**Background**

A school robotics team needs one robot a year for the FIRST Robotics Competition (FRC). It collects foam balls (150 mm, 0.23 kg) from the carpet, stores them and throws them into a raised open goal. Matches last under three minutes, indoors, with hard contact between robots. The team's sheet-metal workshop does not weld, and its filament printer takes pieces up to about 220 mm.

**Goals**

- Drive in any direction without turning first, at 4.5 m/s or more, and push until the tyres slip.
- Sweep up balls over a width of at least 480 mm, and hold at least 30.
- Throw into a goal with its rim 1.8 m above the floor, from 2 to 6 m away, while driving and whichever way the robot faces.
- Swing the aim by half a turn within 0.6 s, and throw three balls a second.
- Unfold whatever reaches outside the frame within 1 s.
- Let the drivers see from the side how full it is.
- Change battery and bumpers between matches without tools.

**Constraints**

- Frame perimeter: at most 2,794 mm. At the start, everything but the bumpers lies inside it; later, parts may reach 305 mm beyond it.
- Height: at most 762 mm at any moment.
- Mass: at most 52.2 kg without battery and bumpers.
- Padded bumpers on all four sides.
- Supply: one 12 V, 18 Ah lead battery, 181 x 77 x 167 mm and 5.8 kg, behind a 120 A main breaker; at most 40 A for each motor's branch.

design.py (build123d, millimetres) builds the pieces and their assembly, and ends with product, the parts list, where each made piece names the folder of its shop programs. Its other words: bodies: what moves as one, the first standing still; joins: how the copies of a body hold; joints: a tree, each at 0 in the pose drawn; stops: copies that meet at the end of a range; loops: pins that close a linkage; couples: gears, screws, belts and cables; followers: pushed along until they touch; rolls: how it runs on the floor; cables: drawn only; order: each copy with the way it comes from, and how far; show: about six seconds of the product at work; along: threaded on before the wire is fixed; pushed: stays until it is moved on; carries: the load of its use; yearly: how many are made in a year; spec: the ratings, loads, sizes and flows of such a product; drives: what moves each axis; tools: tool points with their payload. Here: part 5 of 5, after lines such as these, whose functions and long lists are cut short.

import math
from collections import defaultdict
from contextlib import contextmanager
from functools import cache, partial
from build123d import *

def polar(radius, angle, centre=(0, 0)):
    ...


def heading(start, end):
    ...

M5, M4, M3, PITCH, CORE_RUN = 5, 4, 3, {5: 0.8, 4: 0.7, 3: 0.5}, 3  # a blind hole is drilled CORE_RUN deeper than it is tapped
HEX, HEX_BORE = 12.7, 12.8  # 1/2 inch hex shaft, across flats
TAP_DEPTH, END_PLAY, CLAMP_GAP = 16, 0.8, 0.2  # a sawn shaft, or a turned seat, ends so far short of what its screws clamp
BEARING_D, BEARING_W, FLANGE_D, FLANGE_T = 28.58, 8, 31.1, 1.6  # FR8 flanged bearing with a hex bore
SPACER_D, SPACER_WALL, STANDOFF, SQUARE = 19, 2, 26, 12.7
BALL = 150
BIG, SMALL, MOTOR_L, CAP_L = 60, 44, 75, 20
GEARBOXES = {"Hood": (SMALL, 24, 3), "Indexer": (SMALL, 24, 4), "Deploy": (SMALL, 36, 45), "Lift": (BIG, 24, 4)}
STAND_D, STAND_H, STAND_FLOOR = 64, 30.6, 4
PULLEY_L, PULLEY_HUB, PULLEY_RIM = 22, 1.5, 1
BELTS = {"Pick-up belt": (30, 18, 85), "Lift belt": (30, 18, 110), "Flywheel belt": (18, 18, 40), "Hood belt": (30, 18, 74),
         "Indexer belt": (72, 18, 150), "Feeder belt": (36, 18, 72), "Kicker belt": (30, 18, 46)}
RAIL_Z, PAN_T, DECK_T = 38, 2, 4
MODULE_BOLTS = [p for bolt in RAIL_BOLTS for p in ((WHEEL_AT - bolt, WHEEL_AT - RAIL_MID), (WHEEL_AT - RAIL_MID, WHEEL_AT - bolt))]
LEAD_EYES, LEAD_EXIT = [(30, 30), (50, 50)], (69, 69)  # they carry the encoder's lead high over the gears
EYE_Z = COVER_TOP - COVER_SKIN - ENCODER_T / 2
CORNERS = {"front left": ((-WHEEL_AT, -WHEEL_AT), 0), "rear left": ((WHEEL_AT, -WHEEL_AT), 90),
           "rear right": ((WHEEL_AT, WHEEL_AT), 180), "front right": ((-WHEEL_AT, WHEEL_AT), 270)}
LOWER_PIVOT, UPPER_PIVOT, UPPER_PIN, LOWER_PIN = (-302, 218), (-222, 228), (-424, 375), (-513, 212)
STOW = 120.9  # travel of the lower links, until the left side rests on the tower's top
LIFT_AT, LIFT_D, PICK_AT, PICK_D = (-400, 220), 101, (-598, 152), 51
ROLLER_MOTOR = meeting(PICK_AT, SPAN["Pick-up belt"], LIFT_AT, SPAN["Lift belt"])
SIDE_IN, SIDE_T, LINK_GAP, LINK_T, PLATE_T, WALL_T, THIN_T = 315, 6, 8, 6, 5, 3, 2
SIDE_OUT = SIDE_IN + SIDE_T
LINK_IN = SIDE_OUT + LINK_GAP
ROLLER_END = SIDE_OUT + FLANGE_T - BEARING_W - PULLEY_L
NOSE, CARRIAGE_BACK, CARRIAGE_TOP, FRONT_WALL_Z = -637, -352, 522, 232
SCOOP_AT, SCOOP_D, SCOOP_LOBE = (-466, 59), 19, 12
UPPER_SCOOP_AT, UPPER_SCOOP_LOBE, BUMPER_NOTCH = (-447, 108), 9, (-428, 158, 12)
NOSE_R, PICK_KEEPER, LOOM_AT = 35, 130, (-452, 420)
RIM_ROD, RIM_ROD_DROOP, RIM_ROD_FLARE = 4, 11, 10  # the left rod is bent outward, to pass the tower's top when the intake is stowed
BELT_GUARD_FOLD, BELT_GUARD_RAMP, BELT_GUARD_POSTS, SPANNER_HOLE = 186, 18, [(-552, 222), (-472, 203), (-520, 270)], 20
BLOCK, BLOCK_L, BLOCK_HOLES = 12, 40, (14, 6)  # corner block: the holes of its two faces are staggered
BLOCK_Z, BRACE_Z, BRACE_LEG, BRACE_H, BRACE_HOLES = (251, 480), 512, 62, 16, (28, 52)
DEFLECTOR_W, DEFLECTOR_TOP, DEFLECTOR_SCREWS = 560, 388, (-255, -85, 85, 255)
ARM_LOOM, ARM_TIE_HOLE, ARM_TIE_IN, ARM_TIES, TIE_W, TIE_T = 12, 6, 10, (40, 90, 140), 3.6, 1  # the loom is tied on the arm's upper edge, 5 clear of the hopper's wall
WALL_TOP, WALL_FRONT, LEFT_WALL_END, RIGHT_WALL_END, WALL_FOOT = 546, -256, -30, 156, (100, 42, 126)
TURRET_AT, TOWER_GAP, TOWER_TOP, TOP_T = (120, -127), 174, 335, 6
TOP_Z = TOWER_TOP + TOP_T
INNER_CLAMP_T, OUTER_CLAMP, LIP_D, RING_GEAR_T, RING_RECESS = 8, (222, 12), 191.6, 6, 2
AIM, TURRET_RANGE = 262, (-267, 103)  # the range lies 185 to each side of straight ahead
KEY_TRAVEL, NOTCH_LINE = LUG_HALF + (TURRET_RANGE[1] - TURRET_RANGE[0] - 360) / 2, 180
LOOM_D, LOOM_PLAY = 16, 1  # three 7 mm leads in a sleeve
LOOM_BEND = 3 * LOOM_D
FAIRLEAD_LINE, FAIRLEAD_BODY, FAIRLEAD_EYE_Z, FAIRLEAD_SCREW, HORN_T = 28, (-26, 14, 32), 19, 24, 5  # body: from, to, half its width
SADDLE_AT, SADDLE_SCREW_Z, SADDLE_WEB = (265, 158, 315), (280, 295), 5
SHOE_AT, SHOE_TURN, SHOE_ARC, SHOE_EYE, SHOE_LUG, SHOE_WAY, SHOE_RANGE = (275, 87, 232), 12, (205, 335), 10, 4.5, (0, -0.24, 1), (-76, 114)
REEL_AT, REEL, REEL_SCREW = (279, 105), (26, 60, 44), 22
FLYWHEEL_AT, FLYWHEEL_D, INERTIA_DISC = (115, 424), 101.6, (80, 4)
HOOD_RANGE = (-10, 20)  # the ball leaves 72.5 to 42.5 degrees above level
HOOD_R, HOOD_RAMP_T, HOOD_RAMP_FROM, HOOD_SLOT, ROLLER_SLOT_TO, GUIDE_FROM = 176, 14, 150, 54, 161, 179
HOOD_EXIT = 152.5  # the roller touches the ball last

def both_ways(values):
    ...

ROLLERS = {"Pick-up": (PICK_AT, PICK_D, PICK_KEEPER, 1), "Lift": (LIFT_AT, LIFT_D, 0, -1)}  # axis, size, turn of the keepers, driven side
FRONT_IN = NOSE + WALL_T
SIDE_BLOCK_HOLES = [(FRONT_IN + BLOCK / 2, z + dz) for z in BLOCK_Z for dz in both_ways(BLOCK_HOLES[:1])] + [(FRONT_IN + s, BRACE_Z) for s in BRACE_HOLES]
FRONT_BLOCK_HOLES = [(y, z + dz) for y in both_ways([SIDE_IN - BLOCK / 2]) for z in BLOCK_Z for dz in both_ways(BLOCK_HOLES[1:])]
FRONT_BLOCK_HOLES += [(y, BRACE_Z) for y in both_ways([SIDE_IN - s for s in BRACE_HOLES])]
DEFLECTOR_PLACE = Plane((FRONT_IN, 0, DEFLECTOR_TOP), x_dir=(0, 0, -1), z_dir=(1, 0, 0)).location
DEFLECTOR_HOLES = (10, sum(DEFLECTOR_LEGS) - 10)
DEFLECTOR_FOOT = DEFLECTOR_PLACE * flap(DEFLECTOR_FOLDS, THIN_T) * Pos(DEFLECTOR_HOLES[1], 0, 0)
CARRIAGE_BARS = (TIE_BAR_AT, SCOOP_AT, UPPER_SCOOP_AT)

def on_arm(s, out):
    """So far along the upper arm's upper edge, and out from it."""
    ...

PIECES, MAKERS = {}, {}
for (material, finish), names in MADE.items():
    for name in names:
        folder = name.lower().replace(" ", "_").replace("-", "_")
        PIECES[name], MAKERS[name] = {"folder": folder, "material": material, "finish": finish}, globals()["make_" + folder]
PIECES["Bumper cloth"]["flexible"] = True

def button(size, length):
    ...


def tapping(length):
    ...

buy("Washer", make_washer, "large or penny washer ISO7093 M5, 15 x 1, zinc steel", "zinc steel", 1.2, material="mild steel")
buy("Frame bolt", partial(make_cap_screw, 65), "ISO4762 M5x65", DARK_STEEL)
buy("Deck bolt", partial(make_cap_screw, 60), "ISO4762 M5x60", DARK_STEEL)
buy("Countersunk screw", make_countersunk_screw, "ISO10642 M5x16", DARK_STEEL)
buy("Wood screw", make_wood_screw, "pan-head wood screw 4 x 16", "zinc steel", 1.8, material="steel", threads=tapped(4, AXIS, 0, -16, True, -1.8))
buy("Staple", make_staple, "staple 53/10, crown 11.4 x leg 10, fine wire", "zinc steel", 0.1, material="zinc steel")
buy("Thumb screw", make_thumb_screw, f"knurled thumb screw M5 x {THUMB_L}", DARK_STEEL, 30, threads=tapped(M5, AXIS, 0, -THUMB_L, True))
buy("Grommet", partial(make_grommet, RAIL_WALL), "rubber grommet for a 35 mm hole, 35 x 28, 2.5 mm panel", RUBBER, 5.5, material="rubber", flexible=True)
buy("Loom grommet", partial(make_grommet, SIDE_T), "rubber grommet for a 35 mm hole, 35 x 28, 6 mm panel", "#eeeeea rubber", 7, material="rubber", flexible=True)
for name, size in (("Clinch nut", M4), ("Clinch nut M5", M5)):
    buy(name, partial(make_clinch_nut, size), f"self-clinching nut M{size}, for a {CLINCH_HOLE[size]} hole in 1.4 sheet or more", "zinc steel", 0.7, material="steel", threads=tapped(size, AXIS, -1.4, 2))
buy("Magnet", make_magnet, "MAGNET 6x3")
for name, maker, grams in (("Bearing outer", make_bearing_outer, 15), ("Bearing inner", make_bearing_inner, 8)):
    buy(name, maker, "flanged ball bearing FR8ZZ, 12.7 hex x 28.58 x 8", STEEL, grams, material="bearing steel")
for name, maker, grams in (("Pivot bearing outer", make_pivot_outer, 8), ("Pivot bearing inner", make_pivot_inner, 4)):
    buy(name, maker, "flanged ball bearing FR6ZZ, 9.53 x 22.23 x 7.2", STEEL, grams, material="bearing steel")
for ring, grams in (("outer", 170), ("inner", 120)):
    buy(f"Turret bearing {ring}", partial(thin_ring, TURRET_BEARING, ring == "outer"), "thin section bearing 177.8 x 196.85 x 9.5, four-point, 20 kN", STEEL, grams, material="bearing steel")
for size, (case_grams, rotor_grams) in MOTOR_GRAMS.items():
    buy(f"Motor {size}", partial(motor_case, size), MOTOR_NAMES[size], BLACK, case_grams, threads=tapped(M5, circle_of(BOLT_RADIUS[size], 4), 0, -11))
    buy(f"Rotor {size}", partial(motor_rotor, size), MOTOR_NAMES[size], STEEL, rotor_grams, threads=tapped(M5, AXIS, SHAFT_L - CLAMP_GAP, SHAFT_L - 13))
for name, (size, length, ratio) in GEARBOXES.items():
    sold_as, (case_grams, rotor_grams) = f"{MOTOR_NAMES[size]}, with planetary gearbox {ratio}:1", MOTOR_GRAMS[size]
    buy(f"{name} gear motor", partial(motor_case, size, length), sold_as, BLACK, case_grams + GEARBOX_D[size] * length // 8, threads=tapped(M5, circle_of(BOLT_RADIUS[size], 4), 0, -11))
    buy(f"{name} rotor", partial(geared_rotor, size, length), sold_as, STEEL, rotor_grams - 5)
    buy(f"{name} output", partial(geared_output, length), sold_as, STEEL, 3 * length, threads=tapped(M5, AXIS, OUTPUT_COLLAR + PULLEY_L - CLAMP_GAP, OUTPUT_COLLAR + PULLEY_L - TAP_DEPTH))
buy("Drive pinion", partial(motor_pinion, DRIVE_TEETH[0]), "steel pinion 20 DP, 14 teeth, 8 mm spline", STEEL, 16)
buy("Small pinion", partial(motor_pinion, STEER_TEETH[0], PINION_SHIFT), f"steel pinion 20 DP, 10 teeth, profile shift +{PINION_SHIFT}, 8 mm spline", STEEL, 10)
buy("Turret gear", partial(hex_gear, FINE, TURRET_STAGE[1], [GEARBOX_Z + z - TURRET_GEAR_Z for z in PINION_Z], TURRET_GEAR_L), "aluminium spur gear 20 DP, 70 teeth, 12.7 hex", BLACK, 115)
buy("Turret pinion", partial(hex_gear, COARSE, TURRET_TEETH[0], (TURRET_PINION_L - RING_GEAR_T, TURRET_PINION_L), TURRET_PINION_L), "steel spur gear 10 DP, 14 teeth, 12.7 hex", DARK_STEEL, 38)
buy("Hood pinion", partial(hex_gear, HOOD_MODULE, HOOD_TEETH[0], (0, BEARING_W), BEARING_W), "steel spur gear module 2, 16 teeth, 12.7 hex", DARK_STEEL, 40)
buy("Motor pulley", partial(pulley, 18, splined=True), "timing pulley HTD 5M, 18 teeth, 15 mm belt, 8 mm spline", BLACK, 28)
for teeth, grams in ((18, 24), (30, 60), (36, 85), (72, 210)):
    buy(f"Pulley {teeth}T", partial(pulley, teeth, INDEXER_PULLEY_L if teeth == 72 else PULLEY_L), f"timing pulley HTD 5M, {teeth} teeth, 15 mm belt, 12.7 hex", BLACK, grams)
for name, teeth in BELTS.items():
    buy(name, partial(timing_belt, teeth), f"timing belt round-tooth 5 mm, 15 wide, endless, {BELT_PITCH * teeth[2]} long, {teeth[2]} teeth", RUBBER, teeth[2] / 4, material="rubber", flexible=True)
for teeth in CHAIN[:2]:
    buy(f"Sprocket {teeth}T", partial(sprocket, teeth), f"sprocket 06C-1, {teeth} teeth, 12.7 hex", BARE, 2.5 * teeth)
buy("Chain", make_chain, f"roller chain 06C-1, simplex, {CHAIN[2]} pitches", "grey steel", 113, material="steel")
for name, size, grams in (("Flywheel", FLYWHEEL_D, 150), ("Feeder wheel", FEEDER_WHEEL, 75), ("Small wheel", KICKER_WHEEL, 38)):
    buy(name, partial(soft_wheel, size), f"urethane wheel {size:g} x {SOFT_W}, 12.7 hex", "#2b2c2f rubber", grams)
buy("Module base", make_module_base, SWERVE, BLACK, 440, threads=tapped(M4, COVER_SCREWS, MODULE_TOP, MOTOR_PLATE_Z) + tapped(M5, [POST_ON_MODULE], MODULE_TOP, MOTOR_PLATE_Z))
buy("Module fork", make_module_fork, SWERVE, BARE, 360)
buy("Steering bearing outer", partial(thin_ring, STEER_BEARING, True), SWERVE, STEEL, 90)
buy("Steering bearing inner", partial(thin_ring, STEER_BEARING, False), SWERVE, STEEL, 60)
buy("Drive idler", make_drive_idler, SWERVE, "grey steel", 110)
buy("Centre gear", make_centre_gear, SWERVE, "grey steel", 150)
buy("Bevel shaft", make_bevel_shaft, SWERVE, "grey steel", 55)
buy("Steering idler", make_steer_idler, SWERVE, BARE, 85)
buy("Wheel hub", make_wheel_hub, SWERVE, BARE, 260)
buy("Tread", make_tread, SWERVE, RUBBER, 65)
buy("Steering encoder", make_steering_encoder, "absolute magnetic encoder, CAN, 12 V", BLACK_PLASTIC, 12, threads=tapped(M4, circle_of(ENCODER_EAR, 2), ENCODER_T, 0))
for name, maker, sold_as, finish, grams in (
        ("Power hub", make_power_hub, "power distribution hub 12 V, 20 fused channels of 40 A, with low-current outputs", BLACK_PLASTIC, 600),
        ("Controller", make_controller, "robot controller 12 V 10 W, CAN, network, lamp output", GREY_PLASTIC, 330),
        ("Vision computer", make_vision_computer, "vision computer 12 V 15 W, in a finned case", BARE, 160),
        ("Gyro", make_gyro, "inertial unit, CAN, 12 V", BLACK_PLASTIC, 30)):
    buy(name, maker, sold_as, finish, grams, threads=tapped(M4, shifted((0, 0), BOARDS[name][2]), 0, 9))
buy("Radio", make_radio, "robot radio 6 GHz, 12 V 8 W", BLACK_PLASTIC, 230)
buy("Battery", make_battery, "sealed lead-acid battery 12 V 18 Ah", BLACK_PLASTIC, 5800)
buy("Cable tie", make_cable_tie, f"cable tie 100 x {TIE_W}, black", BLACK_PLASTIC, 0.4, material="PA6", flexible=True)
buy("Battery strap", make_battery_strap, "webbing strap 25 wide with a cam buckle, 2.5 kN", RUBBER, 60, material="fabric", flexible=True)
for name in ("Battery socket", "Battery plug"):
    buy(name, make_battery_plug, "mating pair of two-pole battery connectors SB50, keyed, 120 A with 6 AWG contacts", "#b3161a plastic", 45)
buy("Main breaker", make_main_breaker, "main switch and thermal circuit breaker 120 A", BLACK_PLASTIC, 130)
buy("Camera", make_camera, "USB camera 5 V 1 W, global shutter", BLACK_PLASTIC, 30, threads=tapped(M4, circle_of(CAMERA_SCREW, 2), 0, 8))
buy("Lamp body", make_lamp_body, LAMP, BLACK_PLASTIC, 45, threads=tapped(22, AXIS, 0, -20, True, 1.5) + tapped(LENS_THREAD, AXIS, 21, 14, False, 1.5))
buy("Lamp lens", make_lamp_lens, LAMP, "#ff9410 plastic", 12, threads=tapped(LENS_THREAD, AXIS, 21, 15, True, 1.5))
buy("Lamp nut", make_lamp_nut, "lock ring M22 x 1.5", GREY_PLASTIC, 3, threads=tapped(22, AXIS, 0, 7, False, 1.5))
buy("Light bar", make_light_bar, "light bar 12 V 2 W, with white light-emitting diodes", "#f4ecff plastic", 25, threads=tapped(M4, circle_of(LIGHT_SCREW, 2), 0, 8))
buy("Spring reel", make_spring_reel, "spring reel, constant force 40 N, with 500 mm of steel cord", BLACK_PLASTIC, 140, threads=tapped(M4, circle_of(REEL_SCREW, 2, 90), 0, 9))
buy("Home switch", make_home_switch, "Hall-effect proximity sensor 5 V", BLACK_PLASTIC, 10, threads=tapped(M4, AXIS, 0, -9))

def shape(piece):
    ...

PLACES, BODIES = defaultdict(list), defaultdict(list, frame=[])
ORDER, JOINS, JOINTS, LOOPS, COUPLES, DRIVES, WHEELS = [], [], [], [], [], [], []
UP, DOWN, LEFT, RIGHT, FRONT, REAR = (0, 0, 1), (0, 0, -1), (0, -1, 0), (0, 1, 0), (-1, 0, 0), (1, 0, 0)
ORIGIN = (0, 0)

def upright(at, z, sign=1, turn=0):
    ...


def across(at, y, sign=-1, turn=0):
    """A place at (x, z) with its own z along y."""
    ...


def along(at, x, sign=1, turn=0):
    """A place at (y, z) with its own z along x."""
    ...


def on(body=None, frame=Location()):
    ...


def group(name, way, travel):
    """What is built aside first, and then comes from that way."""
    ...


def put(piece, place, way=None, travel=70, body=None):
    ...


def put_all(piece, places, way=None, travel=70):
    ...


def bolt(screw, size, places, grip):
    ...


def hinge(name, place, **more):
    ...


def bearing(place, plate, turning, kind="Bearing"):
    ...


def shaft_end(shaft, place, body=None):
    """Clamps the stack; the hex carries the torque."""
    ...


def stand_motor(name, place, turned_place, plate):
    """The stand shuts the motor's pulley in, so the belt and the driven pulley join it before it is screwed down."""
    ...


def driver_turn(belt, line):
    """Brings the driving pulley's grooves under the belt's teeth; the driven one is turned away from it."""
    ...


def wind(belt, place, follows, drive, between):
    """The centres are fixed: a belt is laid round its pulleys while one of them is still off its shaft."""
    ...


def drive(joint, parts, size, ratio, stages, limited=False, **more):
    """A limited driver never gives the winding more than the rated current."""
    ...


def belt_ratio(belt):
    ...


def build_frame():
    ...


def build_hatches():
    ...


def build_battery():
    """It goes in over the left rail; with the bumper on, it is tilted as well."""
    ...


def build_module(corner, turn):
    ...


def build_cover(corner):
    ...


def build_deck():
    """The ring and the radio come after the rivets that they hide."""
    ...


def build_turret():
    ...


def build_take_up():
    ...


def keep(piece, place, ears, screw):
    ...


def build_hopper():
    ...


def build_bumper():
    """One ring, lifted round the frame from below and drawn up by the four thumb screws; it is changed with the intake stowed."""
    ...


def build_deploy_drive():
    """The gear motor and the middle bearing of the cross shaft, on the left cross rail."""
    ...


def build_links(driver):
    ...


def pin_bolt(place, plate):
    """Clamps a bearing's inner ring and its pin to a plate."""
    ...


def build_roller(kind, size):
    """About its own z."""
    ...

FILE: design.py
def build_carriage():
    lines = {kind: heading(at, ROLLER_MOTOR) for kind, (at, *_) in ROLLERS.items()}
    shafts = {kind: partial(across, at, turn=lines[kind] + 180) for kind, (at, *_) in ROLLERS.items()}
    joints = {kind: hinge(f"{kind.lower()} roller", shaft(0, 1)) for kind, shaft in shafts.items()}
    bars = {}

    def side(sign):
        plate = put("Intake side", across(ORIGIN, sign * SIDE_IN + max(sign, 0) * SIDE_T))
        put("Loom grommet", across(LOOM_AT, sign * SIDE_OUT, sign), travel=20)
        put_all("Corner block", [upright((FRONT_IN + BLOCK / 2, sign * (SIDE_IN - BLOCK / 2)), z, 1, 90) for z in BLOCK_Z], (0, -sign, 0))
        put("Corner brace", upright((FRONT_IN, sign * SIDE_IN), BRACE_Z, 1, -90 * max(sign, 0)), (0, -sign, 0))
        put_all(tapping(16), [across(at, sign * SIDE_OUT, sign) for at in SIDE_BLOCK_HOLES], travel=20)
        for kind, (at, _, keeper_turn, driven_side) in ROLLERS.items():
            bearing(shafts[kind](sign * SIDE_OUT, sign), plate, joints[kind])
            keep("Roller keeper", across(at, sign * SIDE_OUT, sign, keeper_turn), 2, button(M3, 10))
            if driven_side == sign:
                belt, geared = f"{kind} belt", kind in GEARBOXES
                place, turned_place = (across(ROLLER_MOTOR, sign * (SIDE_IN - STAND_H), sign, turn) for turn in (lines[kind] + 180, driver_turn(belt, lines[kind])))
                with stand_motor(kind.lower(), place, turned_place, SIDE_T) as (parts, driver, turning):
                    driven = put(f"Pulley {BELTS[belt][0]}T", shafts[kind](sign * ROLLER_END, sign), body=joints[kind])
                    wind(belt, across(at, sign * (ROLLER_END + PULLEY_L / 2 - 0.8), sign, lines[kind]), turning, joints[kind], [driver, driven])
                drive(joints[kind], parts, BIG, belt_ratio(belt) * (GEARBOXES[kind][2] if geared else 1), 1 + geared)

    side(-1)
    put_all("Standoff", [across(at, -SIDE_IN, 1) for at in BELT_GUARD_POSTS])
    put_all(button(M5, 16), [across(at, -SIDE_OUT) for at in BELT_GUARD_POSTS], travel=20)
    face = STANDOFF + THIN_T - SIDE_IN
    put("Belt guard", across(ORIGIN, face), RIGHT)
    put_all(button(M5, 10), [across(at, face, 1) for at in BELT_GUARD_POSTS], travel=20)
    for kind, (_, size, _, driven_side) in ROLLERS.items():
        with on(joints[kind], shafts[kind](0, 1)):
            bars[kind] = put("Roller shaft", Pos(0, 0, END_PLAY / 2 - SIDE_OUT - FLANGE_T))
            shaft_end(bars[kind], upright(ORIGIN, -SIDE_OUT - FLANGE_T, -1))
            if driven_side > 0:
                put("Pulley spacer", Pos(0, 0, -ROLLER_END - PULLEY_L), travel=650)
            with group(joints[kind], UP, 650):
                build_roller(kind, size)
            if driven_side < 0:
                put("Pulley spacer", Pos(0, 0, ROLLER_END))
    put("Impact bar", DEFLECTOR_FOOT * Plane((0, -DEFLECTOR_PLACE.y_axis.direction.Y * SIDE_IN, -HEX / 2), (1, 0, 0), (0, DEFLECTOR_PLACE.y_axis.direction.Y, 0)).location)
    put("Scoop bar", across(SCOOP_AT, -SIDE_IN, 1))
    put("Upper scoop bar", across(UPPER_SCOOP_AT, -SIDE_IN, 1))
    put_all(button(M5, 16), [across(at, -SIDE_OUT) for at in CARRIAGE_BARS])
    with group("right side", RIGHT, 120):
        side(1)
    put_all(button(M5, 16), [across(at, SIDE_OUT, 1) for at in CARRIAGE_BARS])
    for kind in ROLLERS:
        shaft_end(bars[kind], shafts[kind](SIDE_OUT + FLANGE_T, 1), joints[kind])
    put("Front wall", along(ORIGIN, NOSE), FRONT)
    put_all(tapping(13), [along(at, NOSE, -1) for at in FRONT_BLOCK_HOLES], travel=20)
    put("Deflector", DEFLECTOR_PLACE, (1, 0, 1), 200)
    bolt(button(M4, 12), M4, [along((y, DEFLECTOR_TOP - DEFLECTOR_HOLES[0]), NOSE, -1) for y in DEFLECTOR_SCREWS], WALL_T + THIN_T)
    put_all(button(M4, 12), [DEFLECTOR_FOOT * Pos(0, y, THIN_T) for y in DEFLECTOR_SCREWS], travel=120)


def build_corner(corner):
    at, turn = CORNERS[corner]
    with on(frame=upright(at, 0, 1, turn)):
        build_module(corner, turn)
        build_cover(corner)


def build_robot():
    build_frame()
    for corner in ("rear left", "rear right", "front right"):
        build_corner(corner)
    build_deck()
    deploy_sprocket = build_deploy_drive()
    build_corner("front left")
    build_links(deploy_sprocket)
    build_hopper()
    build_turret()
    build_take_up()
    build_hatches()
    build_battery()
    build_bumper()
    with on("intake"), on(hinge("carriage", across(LOWER_PIN, 0, 1))):
        with group("carriage", (-1, 0, 2.2), 350):
            build_carriage()
        for at in (LOWER_PIN, UPPER_PIN):
            for sign in (-1, 1):
                pin_bolt(across(at, sign * (LINK_IN + LINK_T + FLANGE_T), sign), SIDE_T)


TURRET, SADDLE, SHOE = upright(TURRET_AT, 0, 1, AIM), along(SADDLE_AT[1:], SADDLE_AT[0]), Pos(SHOE_AT) * Rot(0, 0, SHOE_TURN) * along(ORIGIN, 0)
build_robot()


def copies(piece):
    return [place * shape(piece) for place in PLACES[piece]]


# ======== Harness where it runs inside the frame


def cable(d, finish, *points):
    """Through points (x, y, z) of the frame, or (body, x, y, z). Its lugs, boots, small plugs and most ties aren't drawn."""
    spots = [Vector(*p[-3:]) for p in points]
    chords = [(end - start).normalized() for start, end in zip(spots, spots[1:])]
    ways = [(before + after).normalized() for before, after in zip(chords[:1] + chords, chords + chords[-1:])]
    return {"d": d, "finish": finish, "through": [[p[0] if len(p) > 3 else "frame", [round(v, 1) for v in spot], [round(v, 3) for v in way]] for p, spot, way in zip(points, spots, ways)]}


def via(body, place, *points):
    return [(body, *(place * Pos(*spot)).position) for spot in points]


def round_gutter(body, place, angles):
    return via(body, place, *[(*polar(LOOM_BEND, angle), 0) for angle in angles])


def up_the_arm(arm, sign):
    """In the arm's plane, then in through the side's grommet, and down behind the front wall."""
    y = sign * (LINK_IN + LINK_T / 2)
    tied = [(-238, 317)] + [on_arm(s, ARM_LOOM / 2) for s in ARM_TIES[::-1]]
    inside = [(-415, 332, 410), (-435, 330, 417), (-449, 323, 419), (-467, 304, 420), (-488, 295, 421), (-589, 304, 423), (-612, 307, 409), (-624, 306, 382), (-626, 292, 356), (-626, 270, 345)]
    return [(arm, x, y, z) for x, z in tied] + [("carriage", x, sign * out, z) for x, out, z in inside]


RED_LEAD, BLACK_LEAD, BLUE_LEAD, WHITE_LEAD, ORANGE_LEAD = "#b3161a plastic", "black rubber", "#2a5fb0 plastic", "#eeeeea plastic", "#e8641e plastic"
LOOM_R, LOOM_Z = (OUTER_CLAMP[0] + LOOM_D + LOOM_PLAY) / 2, TOP_Z + FAIRLEAD_EYE_Z
FLYWHEEL_LEAD = [(-20, 103, 382), (78, 106, 383), (134, 100, 402), (153, 88, 447), (149, 78, 469)]  # in the turret's coordinates, between hood plate and cheek
LEADS = {
    "battery plus": cable(8, RED_LEAD, (-8, -300, 214), (-1, -307, 258), (-5, -307, 316), (-19, -293, 331), (-30, -281, 332), (-44, -264, 317)),
    "battery minus": cable(8, BLACK_LEAD, (132, -300, 214), (85, -300, 282), (31, -307, 324), (-4, -305, 356), (-28, -296, 352), (-44, -280, 317)),
    "socket to breaker": cable(8, RED_LEAD, (-44, -264, 236), (-47, -252, 134), (-60, -283, 116), (-76, -325, 152)),
    "breaker to hub": cable(8, RED_LEAD, (-113, -325, 213), (-128, -312, 196), (-128, -302, 184), (-22, -192, 74)),
    "socket to hub": cable(8, BLACK_LEAD, (-44, -280, 236), (-42, -267, 129), (-38, -180, 102), (-22, -160, 74)),
    "lift roller": cable(ARM_LOOM, WHITE_LEAD, (-114, -218, 78), (-130, -272, 109), (-144, -313, 160), *up_the_arm("left arm", -1), ("carriage", -624, -230, 344),
        ("carriage", -610, -197, 329)),
    "pick-up roller": cable(ARM_LOOM, WHITE_LEAD, (-162, -130, 78), (-191, -110, 109), (-214, -58, 121), (-224, 100, 103), (-221, 165, 100), (-189, 238, 100),
        (-158, 273, 107), (-142, 314, 160), *up_the_arm("right arm", 1), ("carriage", -622, 243, 340), ("carriage", -610, 219, 329)),
    "shooter": cable(LOOM_D, ORANGE_LEAD, (-50, -218, 82), (-19, -216, 87), (13, -205, 84), (41, -176, 71), (49, -140, 63), (48, -104, 61), (46, 25, 64), (60, 73, 73),
        (104, 112, 85), (162, 162, 74), (208, 168, 84), (240, 159, 122), (242, 165, 193), (263, 196, 274), *round_gutter("frame", SADDLE, range(0, 181, 30)),
        (264, 121, 275), *round_gutter("loom shoe", SHOE, range(360, 209, -30)), (289, 33, 253), (316, 5, 319), (307, -19, 348), (283, -41, 360), (244, -49, 360),
        (159, -12, 360), *via("turret", TURRET, *[(*polar(LOOM_R, angle), LOOM_Z) for angle in (187, 203)])),
    "turret": cable(9, WHITE_LEAD, (-50, -130, 78), (-36, -159, 109), (20, -207, 135), (100, -216, 150), (170, -229, 167), (220, -271, 177), (206, -323, 166),
        (175, -338, 178), (161, -332, 204), (178, -306, 239)),
    "post loom": cable(12, WHITE_LEAD, (211, -325, 243), (240, -337, 285), (255, -335, 296), (294, -320, 303), (323, -307, 278), (335, -305, 224), (339, -283, 192),
        (336, -200, 176), (337, -169, 153), (317, -147, 98), (270, -134, 69), (249, -105, 61), (244, -40, 62), (255, 5, 65), (257, 33, 64), (243, 66, 58)),
    "feeder": cable(10, WHITE_LEAD, (-66, -130, 78), (-37, -136, 97), (-14, -146, 95), (31, -161, 50), (70, -147, 46), (89, -123, 56), (101, -91, 65), (122, -73, 73),
        (192, -69, 78), (248, -40, 79), (300, 10, 120), (321, 7, 174), (337, -55, 193), (293, -123, 197), (242, -96, 209), (255, -44, 204), (306, -30, 179)),
    "front left drive": cable(7, BLACK_LEAD, (-98, -218, 78), (-107, -241, 89), (-121, -261, 86), (-154, -281, 57)),
    "front left steering": cable(8, BLACK_LEAD, (-194, -218, 78), (-212, -200, 90), (-238, -177, 82), (-265, -178, 57)),
    "deploy": cable(7, BLACK_LEAD, (-194, -130, 78), (-204, -116, 100), (-253, -16, 135)),
    "indexer": cable(7, BLACK_LEAD, (-178, -130, 78), (-203, -122, 105), (-229, -50, 138), (-268, 74, 181)),
    "front right drive": cable(7, BLACK_LEAD, (-146, -130, 78), (-160, -107, 107), (-206, 22, 102), (-218, 89, 115), (-228, 139, 112), (-246, 163, 80), (-257, 171, 57)),
    "front right steering": cable(8, BLACK_LEAD, (-130, -130, 78), (-148, -113, 101), (-189, -46, 99), (-221, -1, 105), (-234, 92, 103), (-230, 159, 127), (-238, 200, 94),
        (-187, 231, 64), (-175, 268, 57)),
    "rear left drive": cable(7, BLACK_LEAD, (-82, -218, 78), (-50, -211, 101), (0, -214, 105), (70, -203, 83), (160, -186, 62), (254, -184, 57)),
    "rear left steering": cable(8, BLACK_LEAD, (-66, -218, 78), (-40, -225, 97), (5, -224, 101), (90, -217, 83), (156, -223, 70), (186, -261, 57)),
    "rear right drive": cable(7, BLACK_LEAD, (-98, -130, 78), (-131, -110, 104), (-159, -50, 89), (-90, -18, 71), (29, -21, 80), (80, -4, 72), (90, 25, 66), (87, 70, 61),
        (93, 189, 52), (163, 263, 57)),
    "rear right steering": cable(8, BLACK_LEAD, (-82, -130, 78), (-53, -154, 92), (-9, -162, 83), (30, -172, 51), (90, -161, 49), (150, -135, 61), (163, -102, 65),
        (173, -59, 69), (166, 0, 71), (167, 35, 72), (190, 75, 76), (245, 135, 76), (280, 170, 57)),
    "controller": cable(5, BLACK_LEAD, (-114, -130, 78), (-144, -107, 102), (-158, -67, 88), (-132, -38, 67), (-90, -25, 64), (-8, -14, 58), (42, -10, 51), (55, 16, 54),
        (63, 48, 59), (98, 70, 56)),
    "vision computer": cable(4, BLACK_LEAD, (-146, -218, 78), (-152, -180, 95), (-161, -116, 100), (-163, -74, 90), (-134, -68, 61), (0, -70, 48), (85, -55, 52)),
    "gyro": cable(4, BLACK_LEAD, (98, 90, 48), (66, 58, 50), (54, 36, 53), (48, 11, 53), (21, -20, 46), (-22, -40, 46)),
    "radio": cable(6, BLUE_LEAD, (242, 130, 56), (265, 143, 60), (299, 171, 78), (319, 180, 103), (326, 167, 117), (323, 140, 119)),
    "network": cable(6, BLUE_LEAD, (175, -30, 50), (227, -29, 45), (274, -23, 67), (311, 0, 107), (322, 28, 118), (323, 50, 119)),
    "left camera": cable(4, BLACK_LEAD, (282, -319, 248), (294, -302, 225), (182, -223, 157), (175, -186, 78), (169, -99, 70), (183, -74, 59), (175, -60, 50)),
    "right camera": cable(4, BLACK_LEAD, (242, 299, 248), (201, 250, 195), (232, 59, 107), (251, 0, 95), (215, -8, 69), (175, -18, 50)),
    "rear camera": cable(4, BLACK_LEAD, (287, 208, 248), (253, 127, 162), (231, 61, 120), (241, -8, 90), (175, -45, 50)),
    "lamp": cable(4, WHITE_LEAD, (222, 298, 423), (212, 290, 330), (203, 285, 205), (164, 243, 158), (178, 238, 82), (200, 191, 56)),
    "home switch": cable(3, BLACK_LEAD, (245, -286, 358), (259, -283, 355), (281, -271, 332), (218, -295, 240)),
    "lights": cable(3, BLACK_LEAD, (98, 110, 48), (79, 81, 52), (87, 45, 53), (97, 18, 55), (127, 0, 72), (201, -30, 78), (238, -29, 82), (218, 30, 158), (214, 35, 340),
        (195, 16, 348)),
    "rear light": cable(3, BLACK_LEAD, (195, 11, 346), (207, 1, 349), (246, -48, 345), (261, -107, 346)),
    "left light": cable(3, BLACK_LEAD, (261, -207, 346), (195, -283, 350), (142, -270, 346)),
    "reel cord": cable(1.5, "grey steel", (*REEL_AT, RAIL_Z + REEL[2]), *via("loom shoe", SHOE, (0, -LOOM_BEND - LOOM_D - SHOE_LUG, 0))),  # its hook isn't drawn
    "hood": cable(7, RED_LEAD, *via("turret", TURRET, (-110, -46, 362), (-113, -39, 377), (-121, -26, 388))),
    "left flywheel": cable(7, RED_LEAD,
        *via("turret", TURRET, (-113, -44, 361), (-119, -28, 375), (-130, 2, 380), (-138, 44, 380), (-122, 84, 380), (-84, 102, 380), *FLYWHEEL_LEAD)),
    "right flywheel": cable(7, RED_LEAD,
        *via("turret", TURRET, (-108, -50, 361), (-114, -70, 378), (-108, -94, 381), (-86, -106, 380), *[(a, -s, z) for a, s, z in FLYWHEEL_LEAD])),
}
# A stiff nylon rod is tied along each side of the moving hopper's rim. Its free tail reaches across the gap to the fixed wall, and swings with the carriage
for side, sign, flare in (("left", -1, RIM_ROD_FLARE), ("right", 1, 0)):
    tied = [(x, 0, CARRIAGE_TOP - RIM_ROD) for x in (NOSE + 10, CARRIAGE_BACK - 80, CARRIAGE_BACK - 60)]
    tail = [(CARRIAGE_BACK, flare, CARRIAGE_TOP - RIM_ROD), (WALL_FRONT, flare, CARRIAGE_TOP - RIM_ROD - RIM_ROD_DROOP)]
    LEADS[f"{side} rim rod"] = cable(RIM_ROD, BLACK_LEAD, *[("carriage", x, sign * (SIDE_OUT + RIM_ROD / 2 + out), z) for x, out, z in tied + tail])
ENCODER_LEAD = [(*at, EYE_Z) for at in ((10, 10), *LEAD_EYES, LEAD_EXIT)] + [(76, 77, 146), (72, 86, 130), (52, 94, 112), (30, 98, 88), (15, 90, 62)]  # in the module's coordinates
for corner, (at, turn) in CORNERS.items():
    LEADS[f"{corner} encoder"] = cable(3, BLACK_LEAD, *via("frame", upright(at, 0, 1, turn), *ENCODER_LEAD))


if __name__ == "__main__":
    assembly = Compound(children=[
        *copies("Rail"),  # Rail
        *copies("Cross rail"),  # Cross rail
        *copies("Upper arm"),  # Upper arm
        *copies("Lower link"),  # Lower link
        *copies("Ring post"),  # Ring post
        *copies("Floor post"),  # Floor post
        *copies("Rear post"),  # Rear post
        *copies("Radio post"),  # Radio post
        *copies("Tower tie"),  # Tower tie
        *copies("Impact bar"),  # Impact bar
        *copies("Scoop bar"),  # Scoop bar
        *copies("Upper scoop bar"),  # Upper scoop bar
        *copies("Ring gear"),  # Ring gear
        *copies("Gearbox plate"),  # Gearbox plate
        *copies("Rotor disc"),  # Rotor disc
        *copies("Link hub"),  # Link hub
        *copies("Pick-up tube"),  # Pick-up tube
        *copies("Belly pan"),  # Belly pan
        *copies("Middle hatch"),  # Middle hatch
        *copies("Right hatch"),  # Right hatch
        *copies("Crush sleeve"),  # Crush sleeve
        *copies("Deck"),  # Deck
        *copies("Standoff"),  # Standoff
        *copies("Post foot"),  # Post foot
        *copies("Pivot pin"),  # Pivot pin
        *copies("Deploy plate"),  # Deploy plate
        *copies("Indexer plate"),  # Indexer plate
        *copies("Turret hub"),  # Turret hub
        *copies("Inner clamp"),  # Inner clamp
        *copies("Outer clamp"),  # Outer clamp
        *copies("Stop ring"),  # Stop ring
        *copies("Roller shaft"),  # Roller shaft
        *copies("Feeder shaft"),  # Feeder shaft
        *copies("Turret shaft"),  # Turret shaft
        *copies("Hood pinion shaft"),  # Hood pinion shaft
        *copies("Hood roller shaft"),  # Hood roller shaft
        *copies("Cross shaft"),  # Cross shaft
        *copies("Indexer shaft"),  # Indexer shaft
        *copies("Flywheel shaft"),  # Flywheel shaft
        *copies("Intake bracket"),  # Intake bracket
        *copies("Indexer ring"),  # Indexer ring
        *copies("Tower front"),  # Tower front
        *copies("Tower rear"),  # Tower rear
        *copies("Tower side"),  # Tower side
        *copies("Tower top"),  # Tower top
        *copies("Tower bar"),  # Tower bar
        *copies("Corner post"),  # Corner post
        *copies("Post cap"),  # Post cap
        *copies("Sensor plate"),  # Sensor plate
        *copies("Turret plate"),  # Turret plate
        *copies("Cheek"),  # Cheek
        *copies("Cheek bar"),  # Cheek bar
        *copies("Hood plate"),  # Hood plate
        *copies("Hood tie"),  # Hood tie
        *copies("Hood motor plate"),  # Hood motor plate
        *copies("Deflector"),  # Deflector
        *copies("Guard"),  # Guard
        *copies("Wall gusset"),  # Wall gusset
        *copies("Belt guard"),  # Belt guard
        *copies("Bumper bracket"),  # Bumper bracket
        *copies("Intake side"),  # Intake side
        *copies("Front wall"),  # Front wall
        *copies("Left wall"),  # Left wall
        *copies("Right wall"),  # Right wall
        *copies("Rear wall"),  # Rear wall
        *copies("Divider"),  # Divider
        *copies("Hopper floor"),  # Hopper floor
        *copies("Ring shield"),  # Ring shield
        *copies("Indexer wall"),  # Indexer wall
        *copies("Lift tube"),  # Lift tube
        *copies("Motor stand"),  # Motor stand
        *copies("Battery cradle"),  # Battery cradle
        *copies("Camera pedestal"),  # Camera pedestal
        *copies("Camera shield"),  # Camera shield
        *copies("Corner block"),  # Corner block
        *copies("Corner brace"),  # Corner brace
        *copies("Lamp bracket"),  # Lamp bracket
        *copies("Rotor cone"),  # Rotor cone
        *copies("Module cover"),  # Module cover
        *copies("Chain cover"),  # Chain cover
        *copies("Teardrop keeper"),  # Teardrop keeper
        *copies("Roller keeper"),  # Roller keeper
        *copies("Pick-up plug"),  # Pick-up plug
        *copies("Pick-up bush"),  # Pick-up bush
        *copies("Lift plug"),  # Lift plug
        *copies("Feeder ramp"),  # Feeder ramp
        *copies("Hood ramp"),  # Hood ramp
        *copies("Ball guide"),  # Ball guide
        *copies("Loom flange"),  # Loom flange
        *copies("Fairlead"),  # Fairlead
        *copies("Loom shoe"),  # Loom shoe
        *copies("Loom saddle"),  # Loom saddle
        *copies("Belt cover"),  # Belt cover
        *copies("Cheek spacer"),  # Cheek spacer
        *copies("Flywheel spacer"),  # Flywheel spacer
        *copies("Hood roller spacer"),  # Hood roller spacer
        *copies("Pinion spacer"),  # Pinion spacer
        *copies("Hood pulley spacer"),  # Hood pulley spacer
        *copies("Pulley spacer"),  # Pulley spacer
        *copies("Wheel spacer"),  # Wheel spacer
        *copies("Feeder spacer"),  # Feeder spacer
        *copies("Kicker spacer"),  # Kicker spacer
        *copies("Rotor spacer"),  # Rotor spacer
        *copies("Paddle spacer"),  # Paddle spacer
        *copies("Link spacer"),  # Link spacer
        *copies("Left cross spacer"),  # Left cross spacer
        *copies("Right cross spacer"),  # Right cross spacer
        *copies("Pick-up sleeve"),  # Pick-up sleeve
        *copies("Lift sleeve"),  # Lift sleeve
        *copies("Paddle"),  # Paddle
        *copies("Inertia disc"),  # Inertia disc
        *copies("Bumper board"),  # Bumper board
        *copies("Bumper strip"),  # Bumper strip
        *copies("Bumper block"),  # Bumper block
        *copies("Bumper shim"),  # Bumper shim
        *copies("Bumper foam"),  # Bumper foam
        *copies("Bumper cloth"),  # Bumper cloth
        *copies("Washer"),  # Washer
        *copies("Frame bolt"),  # Frame bolt
        *copies("Deck bolt"),  # Deck bolt
        *copies("Countersunk screw"),  # Countersunk screw
        *copies("Wood screw"),  # Wood screw
        *copies("Staple"),  # Staple
        *copies("Thumb screw"),  # Thumb screw
        *copies("Grommet"),  # Grommet
        *copies("Loom grommet"),  # Loom grommet
        *copies("Clinch nut"),  # Clinch nut
        *copies("Clinch nut M5"),  # Clinch nut M5
        *copies("Magnet"),  # Magnet
        *copies("Bearing outer"),  # Bearing outer
        *copies("Bearing inner"),  # Bearing inner
        *copies("Pivot bearing outer"),  # Pivot bearing outer
        *copies("Pivot bearing inner"),  # Pivot bearing inner
        *copies("Turret bearing outer"),  # Turret bearing outer
        *copies("Turret bearing inner"),  # Turret bearing inner
        *copies("Motor 60"),  # Motor 60
        *copies("Rotor 60"),  # Rotor 60
        *copies("Motor 44"),  # Motor 44
        *copies("Rotor 44"),  # Rotor 44
        *copies("Hood gear motor"),  # Hood gear motor
        *copies("Hood rotor"),  # Hood rotor
        *copies("Hood output"),  # Hood output
        *copies("Indexer gear motor"),  # Indexer gear motor
        *copies("Indexer rotor"),  # Indexer rotor
        *copies("Indexer output"),  # Indexer output
        *copies("Deploy gear motor"),  # Deploy gear motor
        *copies("Deploy rotor"),  # Deploy rotor
        *copies("Deploy output"),  # Deploy output
        *copies("Lift gear motor"),  # Lift gear motor
        *copies("Lift rotor"),  # Lift rotor
        *copies("Lift output"),  # Lift output
        *copies("Drive pinion"),  # Drive pinion
        *copies("Small pinion"),  # Small pinion
        *copies("Turret gear"),  # Turret gear
        *copies("Turret pinion"),  # Turret pinion
        *copies("Hood pinion"),  # Hood pinion
        *copies("Motor pulley"),  # Motor pulley
        *copies("Pulley 18T"),  # Pulley 18T
        *copies("Pulley 30T"),  # Pulley 30T
        *copies("Pulley 36T"),  # Pulley 36T
        *copies("Pulley 72T"),  # Pulley 72T
        *copies("Pick-up belt"),  # Pick-up belt
        *copies("Lift belt"),  # Lift belt
        *copies("Flywheel belt"),  # Flywheel belt
        *copies("Hood belt"),  # Hood belt
        *copies("Indexer belt"),  # Indexer belt
        *copies("Feeder belt"),  # Feeder belt
        *copies("Kicker belt"),  # Kicker belt
        *copies("Sprocket 22T"),  # Sprocket 22T
        *copies("Sprocket 11T"),  # Sprocket 11T
        *copies("Chain"),  # Chain
        *copies("Flywheel"),  # Flywheel
        *copies("Feeder wheel"),  # Feeder wheel
        *copies("Small wheel"),  # Small wheel
        *copies("Module base"),  # Module base
        *copies("Module fork"),  # Module fork
        *copies("Steering bearing outer"),  # Steering bearing outer
        *copies("Steering bearing inner"),  # Steering bearing inner
        *copies("Drive idler"),  # Drive idler
        *copies("Centre gear"),  # Centre gear
        *copies("Bevel shaft"),  # Bevel shaft
        *copies("Steering idler"),  # Steering idler
        *copies("Wheel hub"),  # Wheel hub
        *copies("Tread"),  # Tread
        *copies("Steering encoder"),  # Steering encoder
        *copies("Power hub"),  # Power hub
        *copies("Controller"),  # Controller
        *copies("Vision computer"),  # Vision computer
        *copies("Gyro"),  # Gyro
        *copies("Radio"),  # Radio
        *copies("Battery"),  # Battery
        *copies("Cable tie"),  # Cable tie
        *copies("Battery strap"),  # Battery strap
        *copies("Battery socket"),  # Battery socket
        *copies("Battery plug"),  # Battery plug
        *copies("Main breaker"),  # Main breaker
        *copies("Camera"),  # Camera
        *copies("Lamp body"),  # Lamp body
        *copies("Lamp lens"),  # Lamp lens
        *copies("Lamp nut"),  # Lamp nut
        *copies("Light bar"),  # Light bar
        *copies("Spring reel"),  # Spring reel
        *copies("Home switch"),  # Home switch
        *copies("Rivet for 2 mm"),  # Rivet for 2 mm
        *copies("Screw M4x8"),  # Screw M4x8
        *copies("Tapping screw 13 mm"),  # Tapping screw 13 mm
        *copies("Screw M5x12"),  # Screw M5x12
        *copies("Screw M5x10"),  # Screw M5x10
        *copies("Lock nut M5"),  # Lock nut M5
        *copies("Screw M4x10"),  # Screw M4x10
        *copies("Screw M4x16"),  # Screw M4x16
        *copies("Lock nut M4"),  # Lock nut M4
        *copies("Screw M5x16"),  # Screw M5x16
        *copies("Tapping screw 16 mm"),  # Tapping screw 16 mm
        *copies("Screw M5x45"),  # Screw M5x45
        *copies("Rivet for 4 mm"),  # Rivet for 4 mm
        *copies("Screw M4x35"),  # Screw M4x35
        *copies("Rivet for 5 mm"),  # Rivet for 5 mm
        *copies("Screw M5x30"),  # Screw M5x30
        *copies("Screw M4x12"),  # Screw M4x12
        *copies("Screw M3x25"),  # Screw M3x25
        *copies("Lock nut M3"),  # Lock nut M3
        *copies("Rivet for 3 mm"),  # Rivet for 3 mm
        *copies("Screw M4x30"),  # Screw M4x30
        *copies("Screw M4x20"),  # Screw M4x20
        *copies("Screw M5x25"),  # Screw M5x25
        *copies("Screw M4x6"),  # Screw M4x6
        *copies("Screw M3x10"),  # Screw M3x10
    ])

product = {
    "name": "FRC competition robot",
    "yearly": 1,
    "pieces": PIECES,
    "bodies": dict(BODIES),
    "joins": JOINS,
    "joints": JOINTS,
    "stops": [*({"joint": "intake", "at": 0, "between": [f"Lower link-{k}", f"Upper arm-{k}"]} for k in (1, 2)),
              {"joint": "intake", "at": STOW, "between": ["Intake side-1", "Tower top-1"]},
              *({"joint": "hood", "at": at, "between": ["Hood ramp-1", stop]} for at, stop in zip(HOOD_RANGE, ("Ball guide-1", "Pinion spacer-1"))),
              *({"joint": "turret", "at": at, "between": ["Stop ring-1", "Outer clamp-1"]} for at in TURRET_RANGE),
              *({"joint": "stop ring", "at": at, "between": ["Stop ring-1", "Outer clamp-1"]} for at in both_ways([KEY_TRAVEL]))],
    "followers": [{"joint": "stop ring", "between": ["Stop ring-1", "Inner clamp-1"], "pushed": True}],
    "loops": LOOPS,
    "couples": COUPLES,
    "drives": DRIVES,
    "rolls": {"along": [-1, 0, 0], "wheels": WHEELS},
    "tools": [{"on": "Hood ramp-1", "at": [round(v) for v in (TURRET * across(polar(HOOD_R - BALL / 2, HOOD_EXIT, FLYWHEEL_AT), 0)).position], "payload_kg": 0.23},
              {"on": "Pick-up tube-1", "at": [PICK_AT[0], 0, PICK_AT[1]], "payload_kg": 0.92}],  # one ball in the shooter, four abreast in the intake
    "carries": [{"on": ["Hopper floor-1"], "newtons": 45}, {"on": ["Rotor disc-1"], "newtons": 45}],  # twenty balls on each
    # 12 V rail: battery, 6 AWG leads with booted lugs, connector, 120 A main breaker (the stop: it cuts every drive), power hub with a fuse for each branch.
    # Each motor has its driver and its rotor encoder in its cap. The driver draws 40 A at most, and steps that up to 120 A in the winding at low speed;
    #   the deploy driver is held to 40 A in the winding, for the sake of chain and stops. Each has a 40 A branch of 12 AWG, in a lead named after the motor:
    #   four drive and four steering motors, deploy, pick-up roller, lift roller, indexer, feeder, turret; "hood", "left flywheel" and "right flywheel"
    #   come from the hub in one sleeve, "shooter". No axis has a brake: the drivers short the windings.
    #   Hood, intake and turret find their zero by creeping onto a stop at 10 A, the turret at +103 degrees; its home switch checks the count at each pass.
    # CAN is one chain of 30 m without stubs, with 120 ohm in the controller and in the hub: out and back in "gyro", through "post loom" to the turret's driver,
    #   down "turret", out and back in each other motor's lead in turn (a steering lead's pairs go on to its encoder), and into the hub.
    # 12 V at 10 A from the hub: "controller" and "vision computer"; "radio" brings the radio 12 V and the network from the controller.
    # 12 V behind a 2 A fuse of the hub: each steering encoder, by a pair of its own in the steering motor's lead.
    # Controller outputs, 12 V at 1 A: "gyro", "lamp", and "lights", which goes on as "rear light" and "left light". "home switch": 5 V, to the turret's driver.
    # USB, 5 V at 0.5 A, from the vision computer: the three cameras; "network" joins it to the radio. A lost radio link stops all drives.
    "cables": list(LEADS.values()),
    "order": ORDER,
    "show": [{"move": {"roll": 400, "pick-up roller": -1080, "lift roller": 900}, "seconds": 1.5},
             {"move": {"turret": -82, "loom shoe": SHOE_RANGE[0], "hood": HOOD_RANGE[1], "flywheel": 720, **{f"{corner} steer": turn % 180 - 45 for corner, (_, turn) in CORNERS.items()}}, "seconds": 1.2},
             {"move": {"indexer": -360, "feeder": -1080, "flywheel": 2520, "hood roller": -720}, "seconds": 1.4, "steady": True},
             {"move": {"turret": TURRET_RANGE[1] - 3, "loom shoe": SHOE_RANGE[1] - 3, "hood": 0}, "seconds": 1.2},
             {"move": {"intake": STOW}, "seconds": 1.2}],
    "spec": {"size": [1070, 864, None], "grams": 58000, "volts": 12},
}
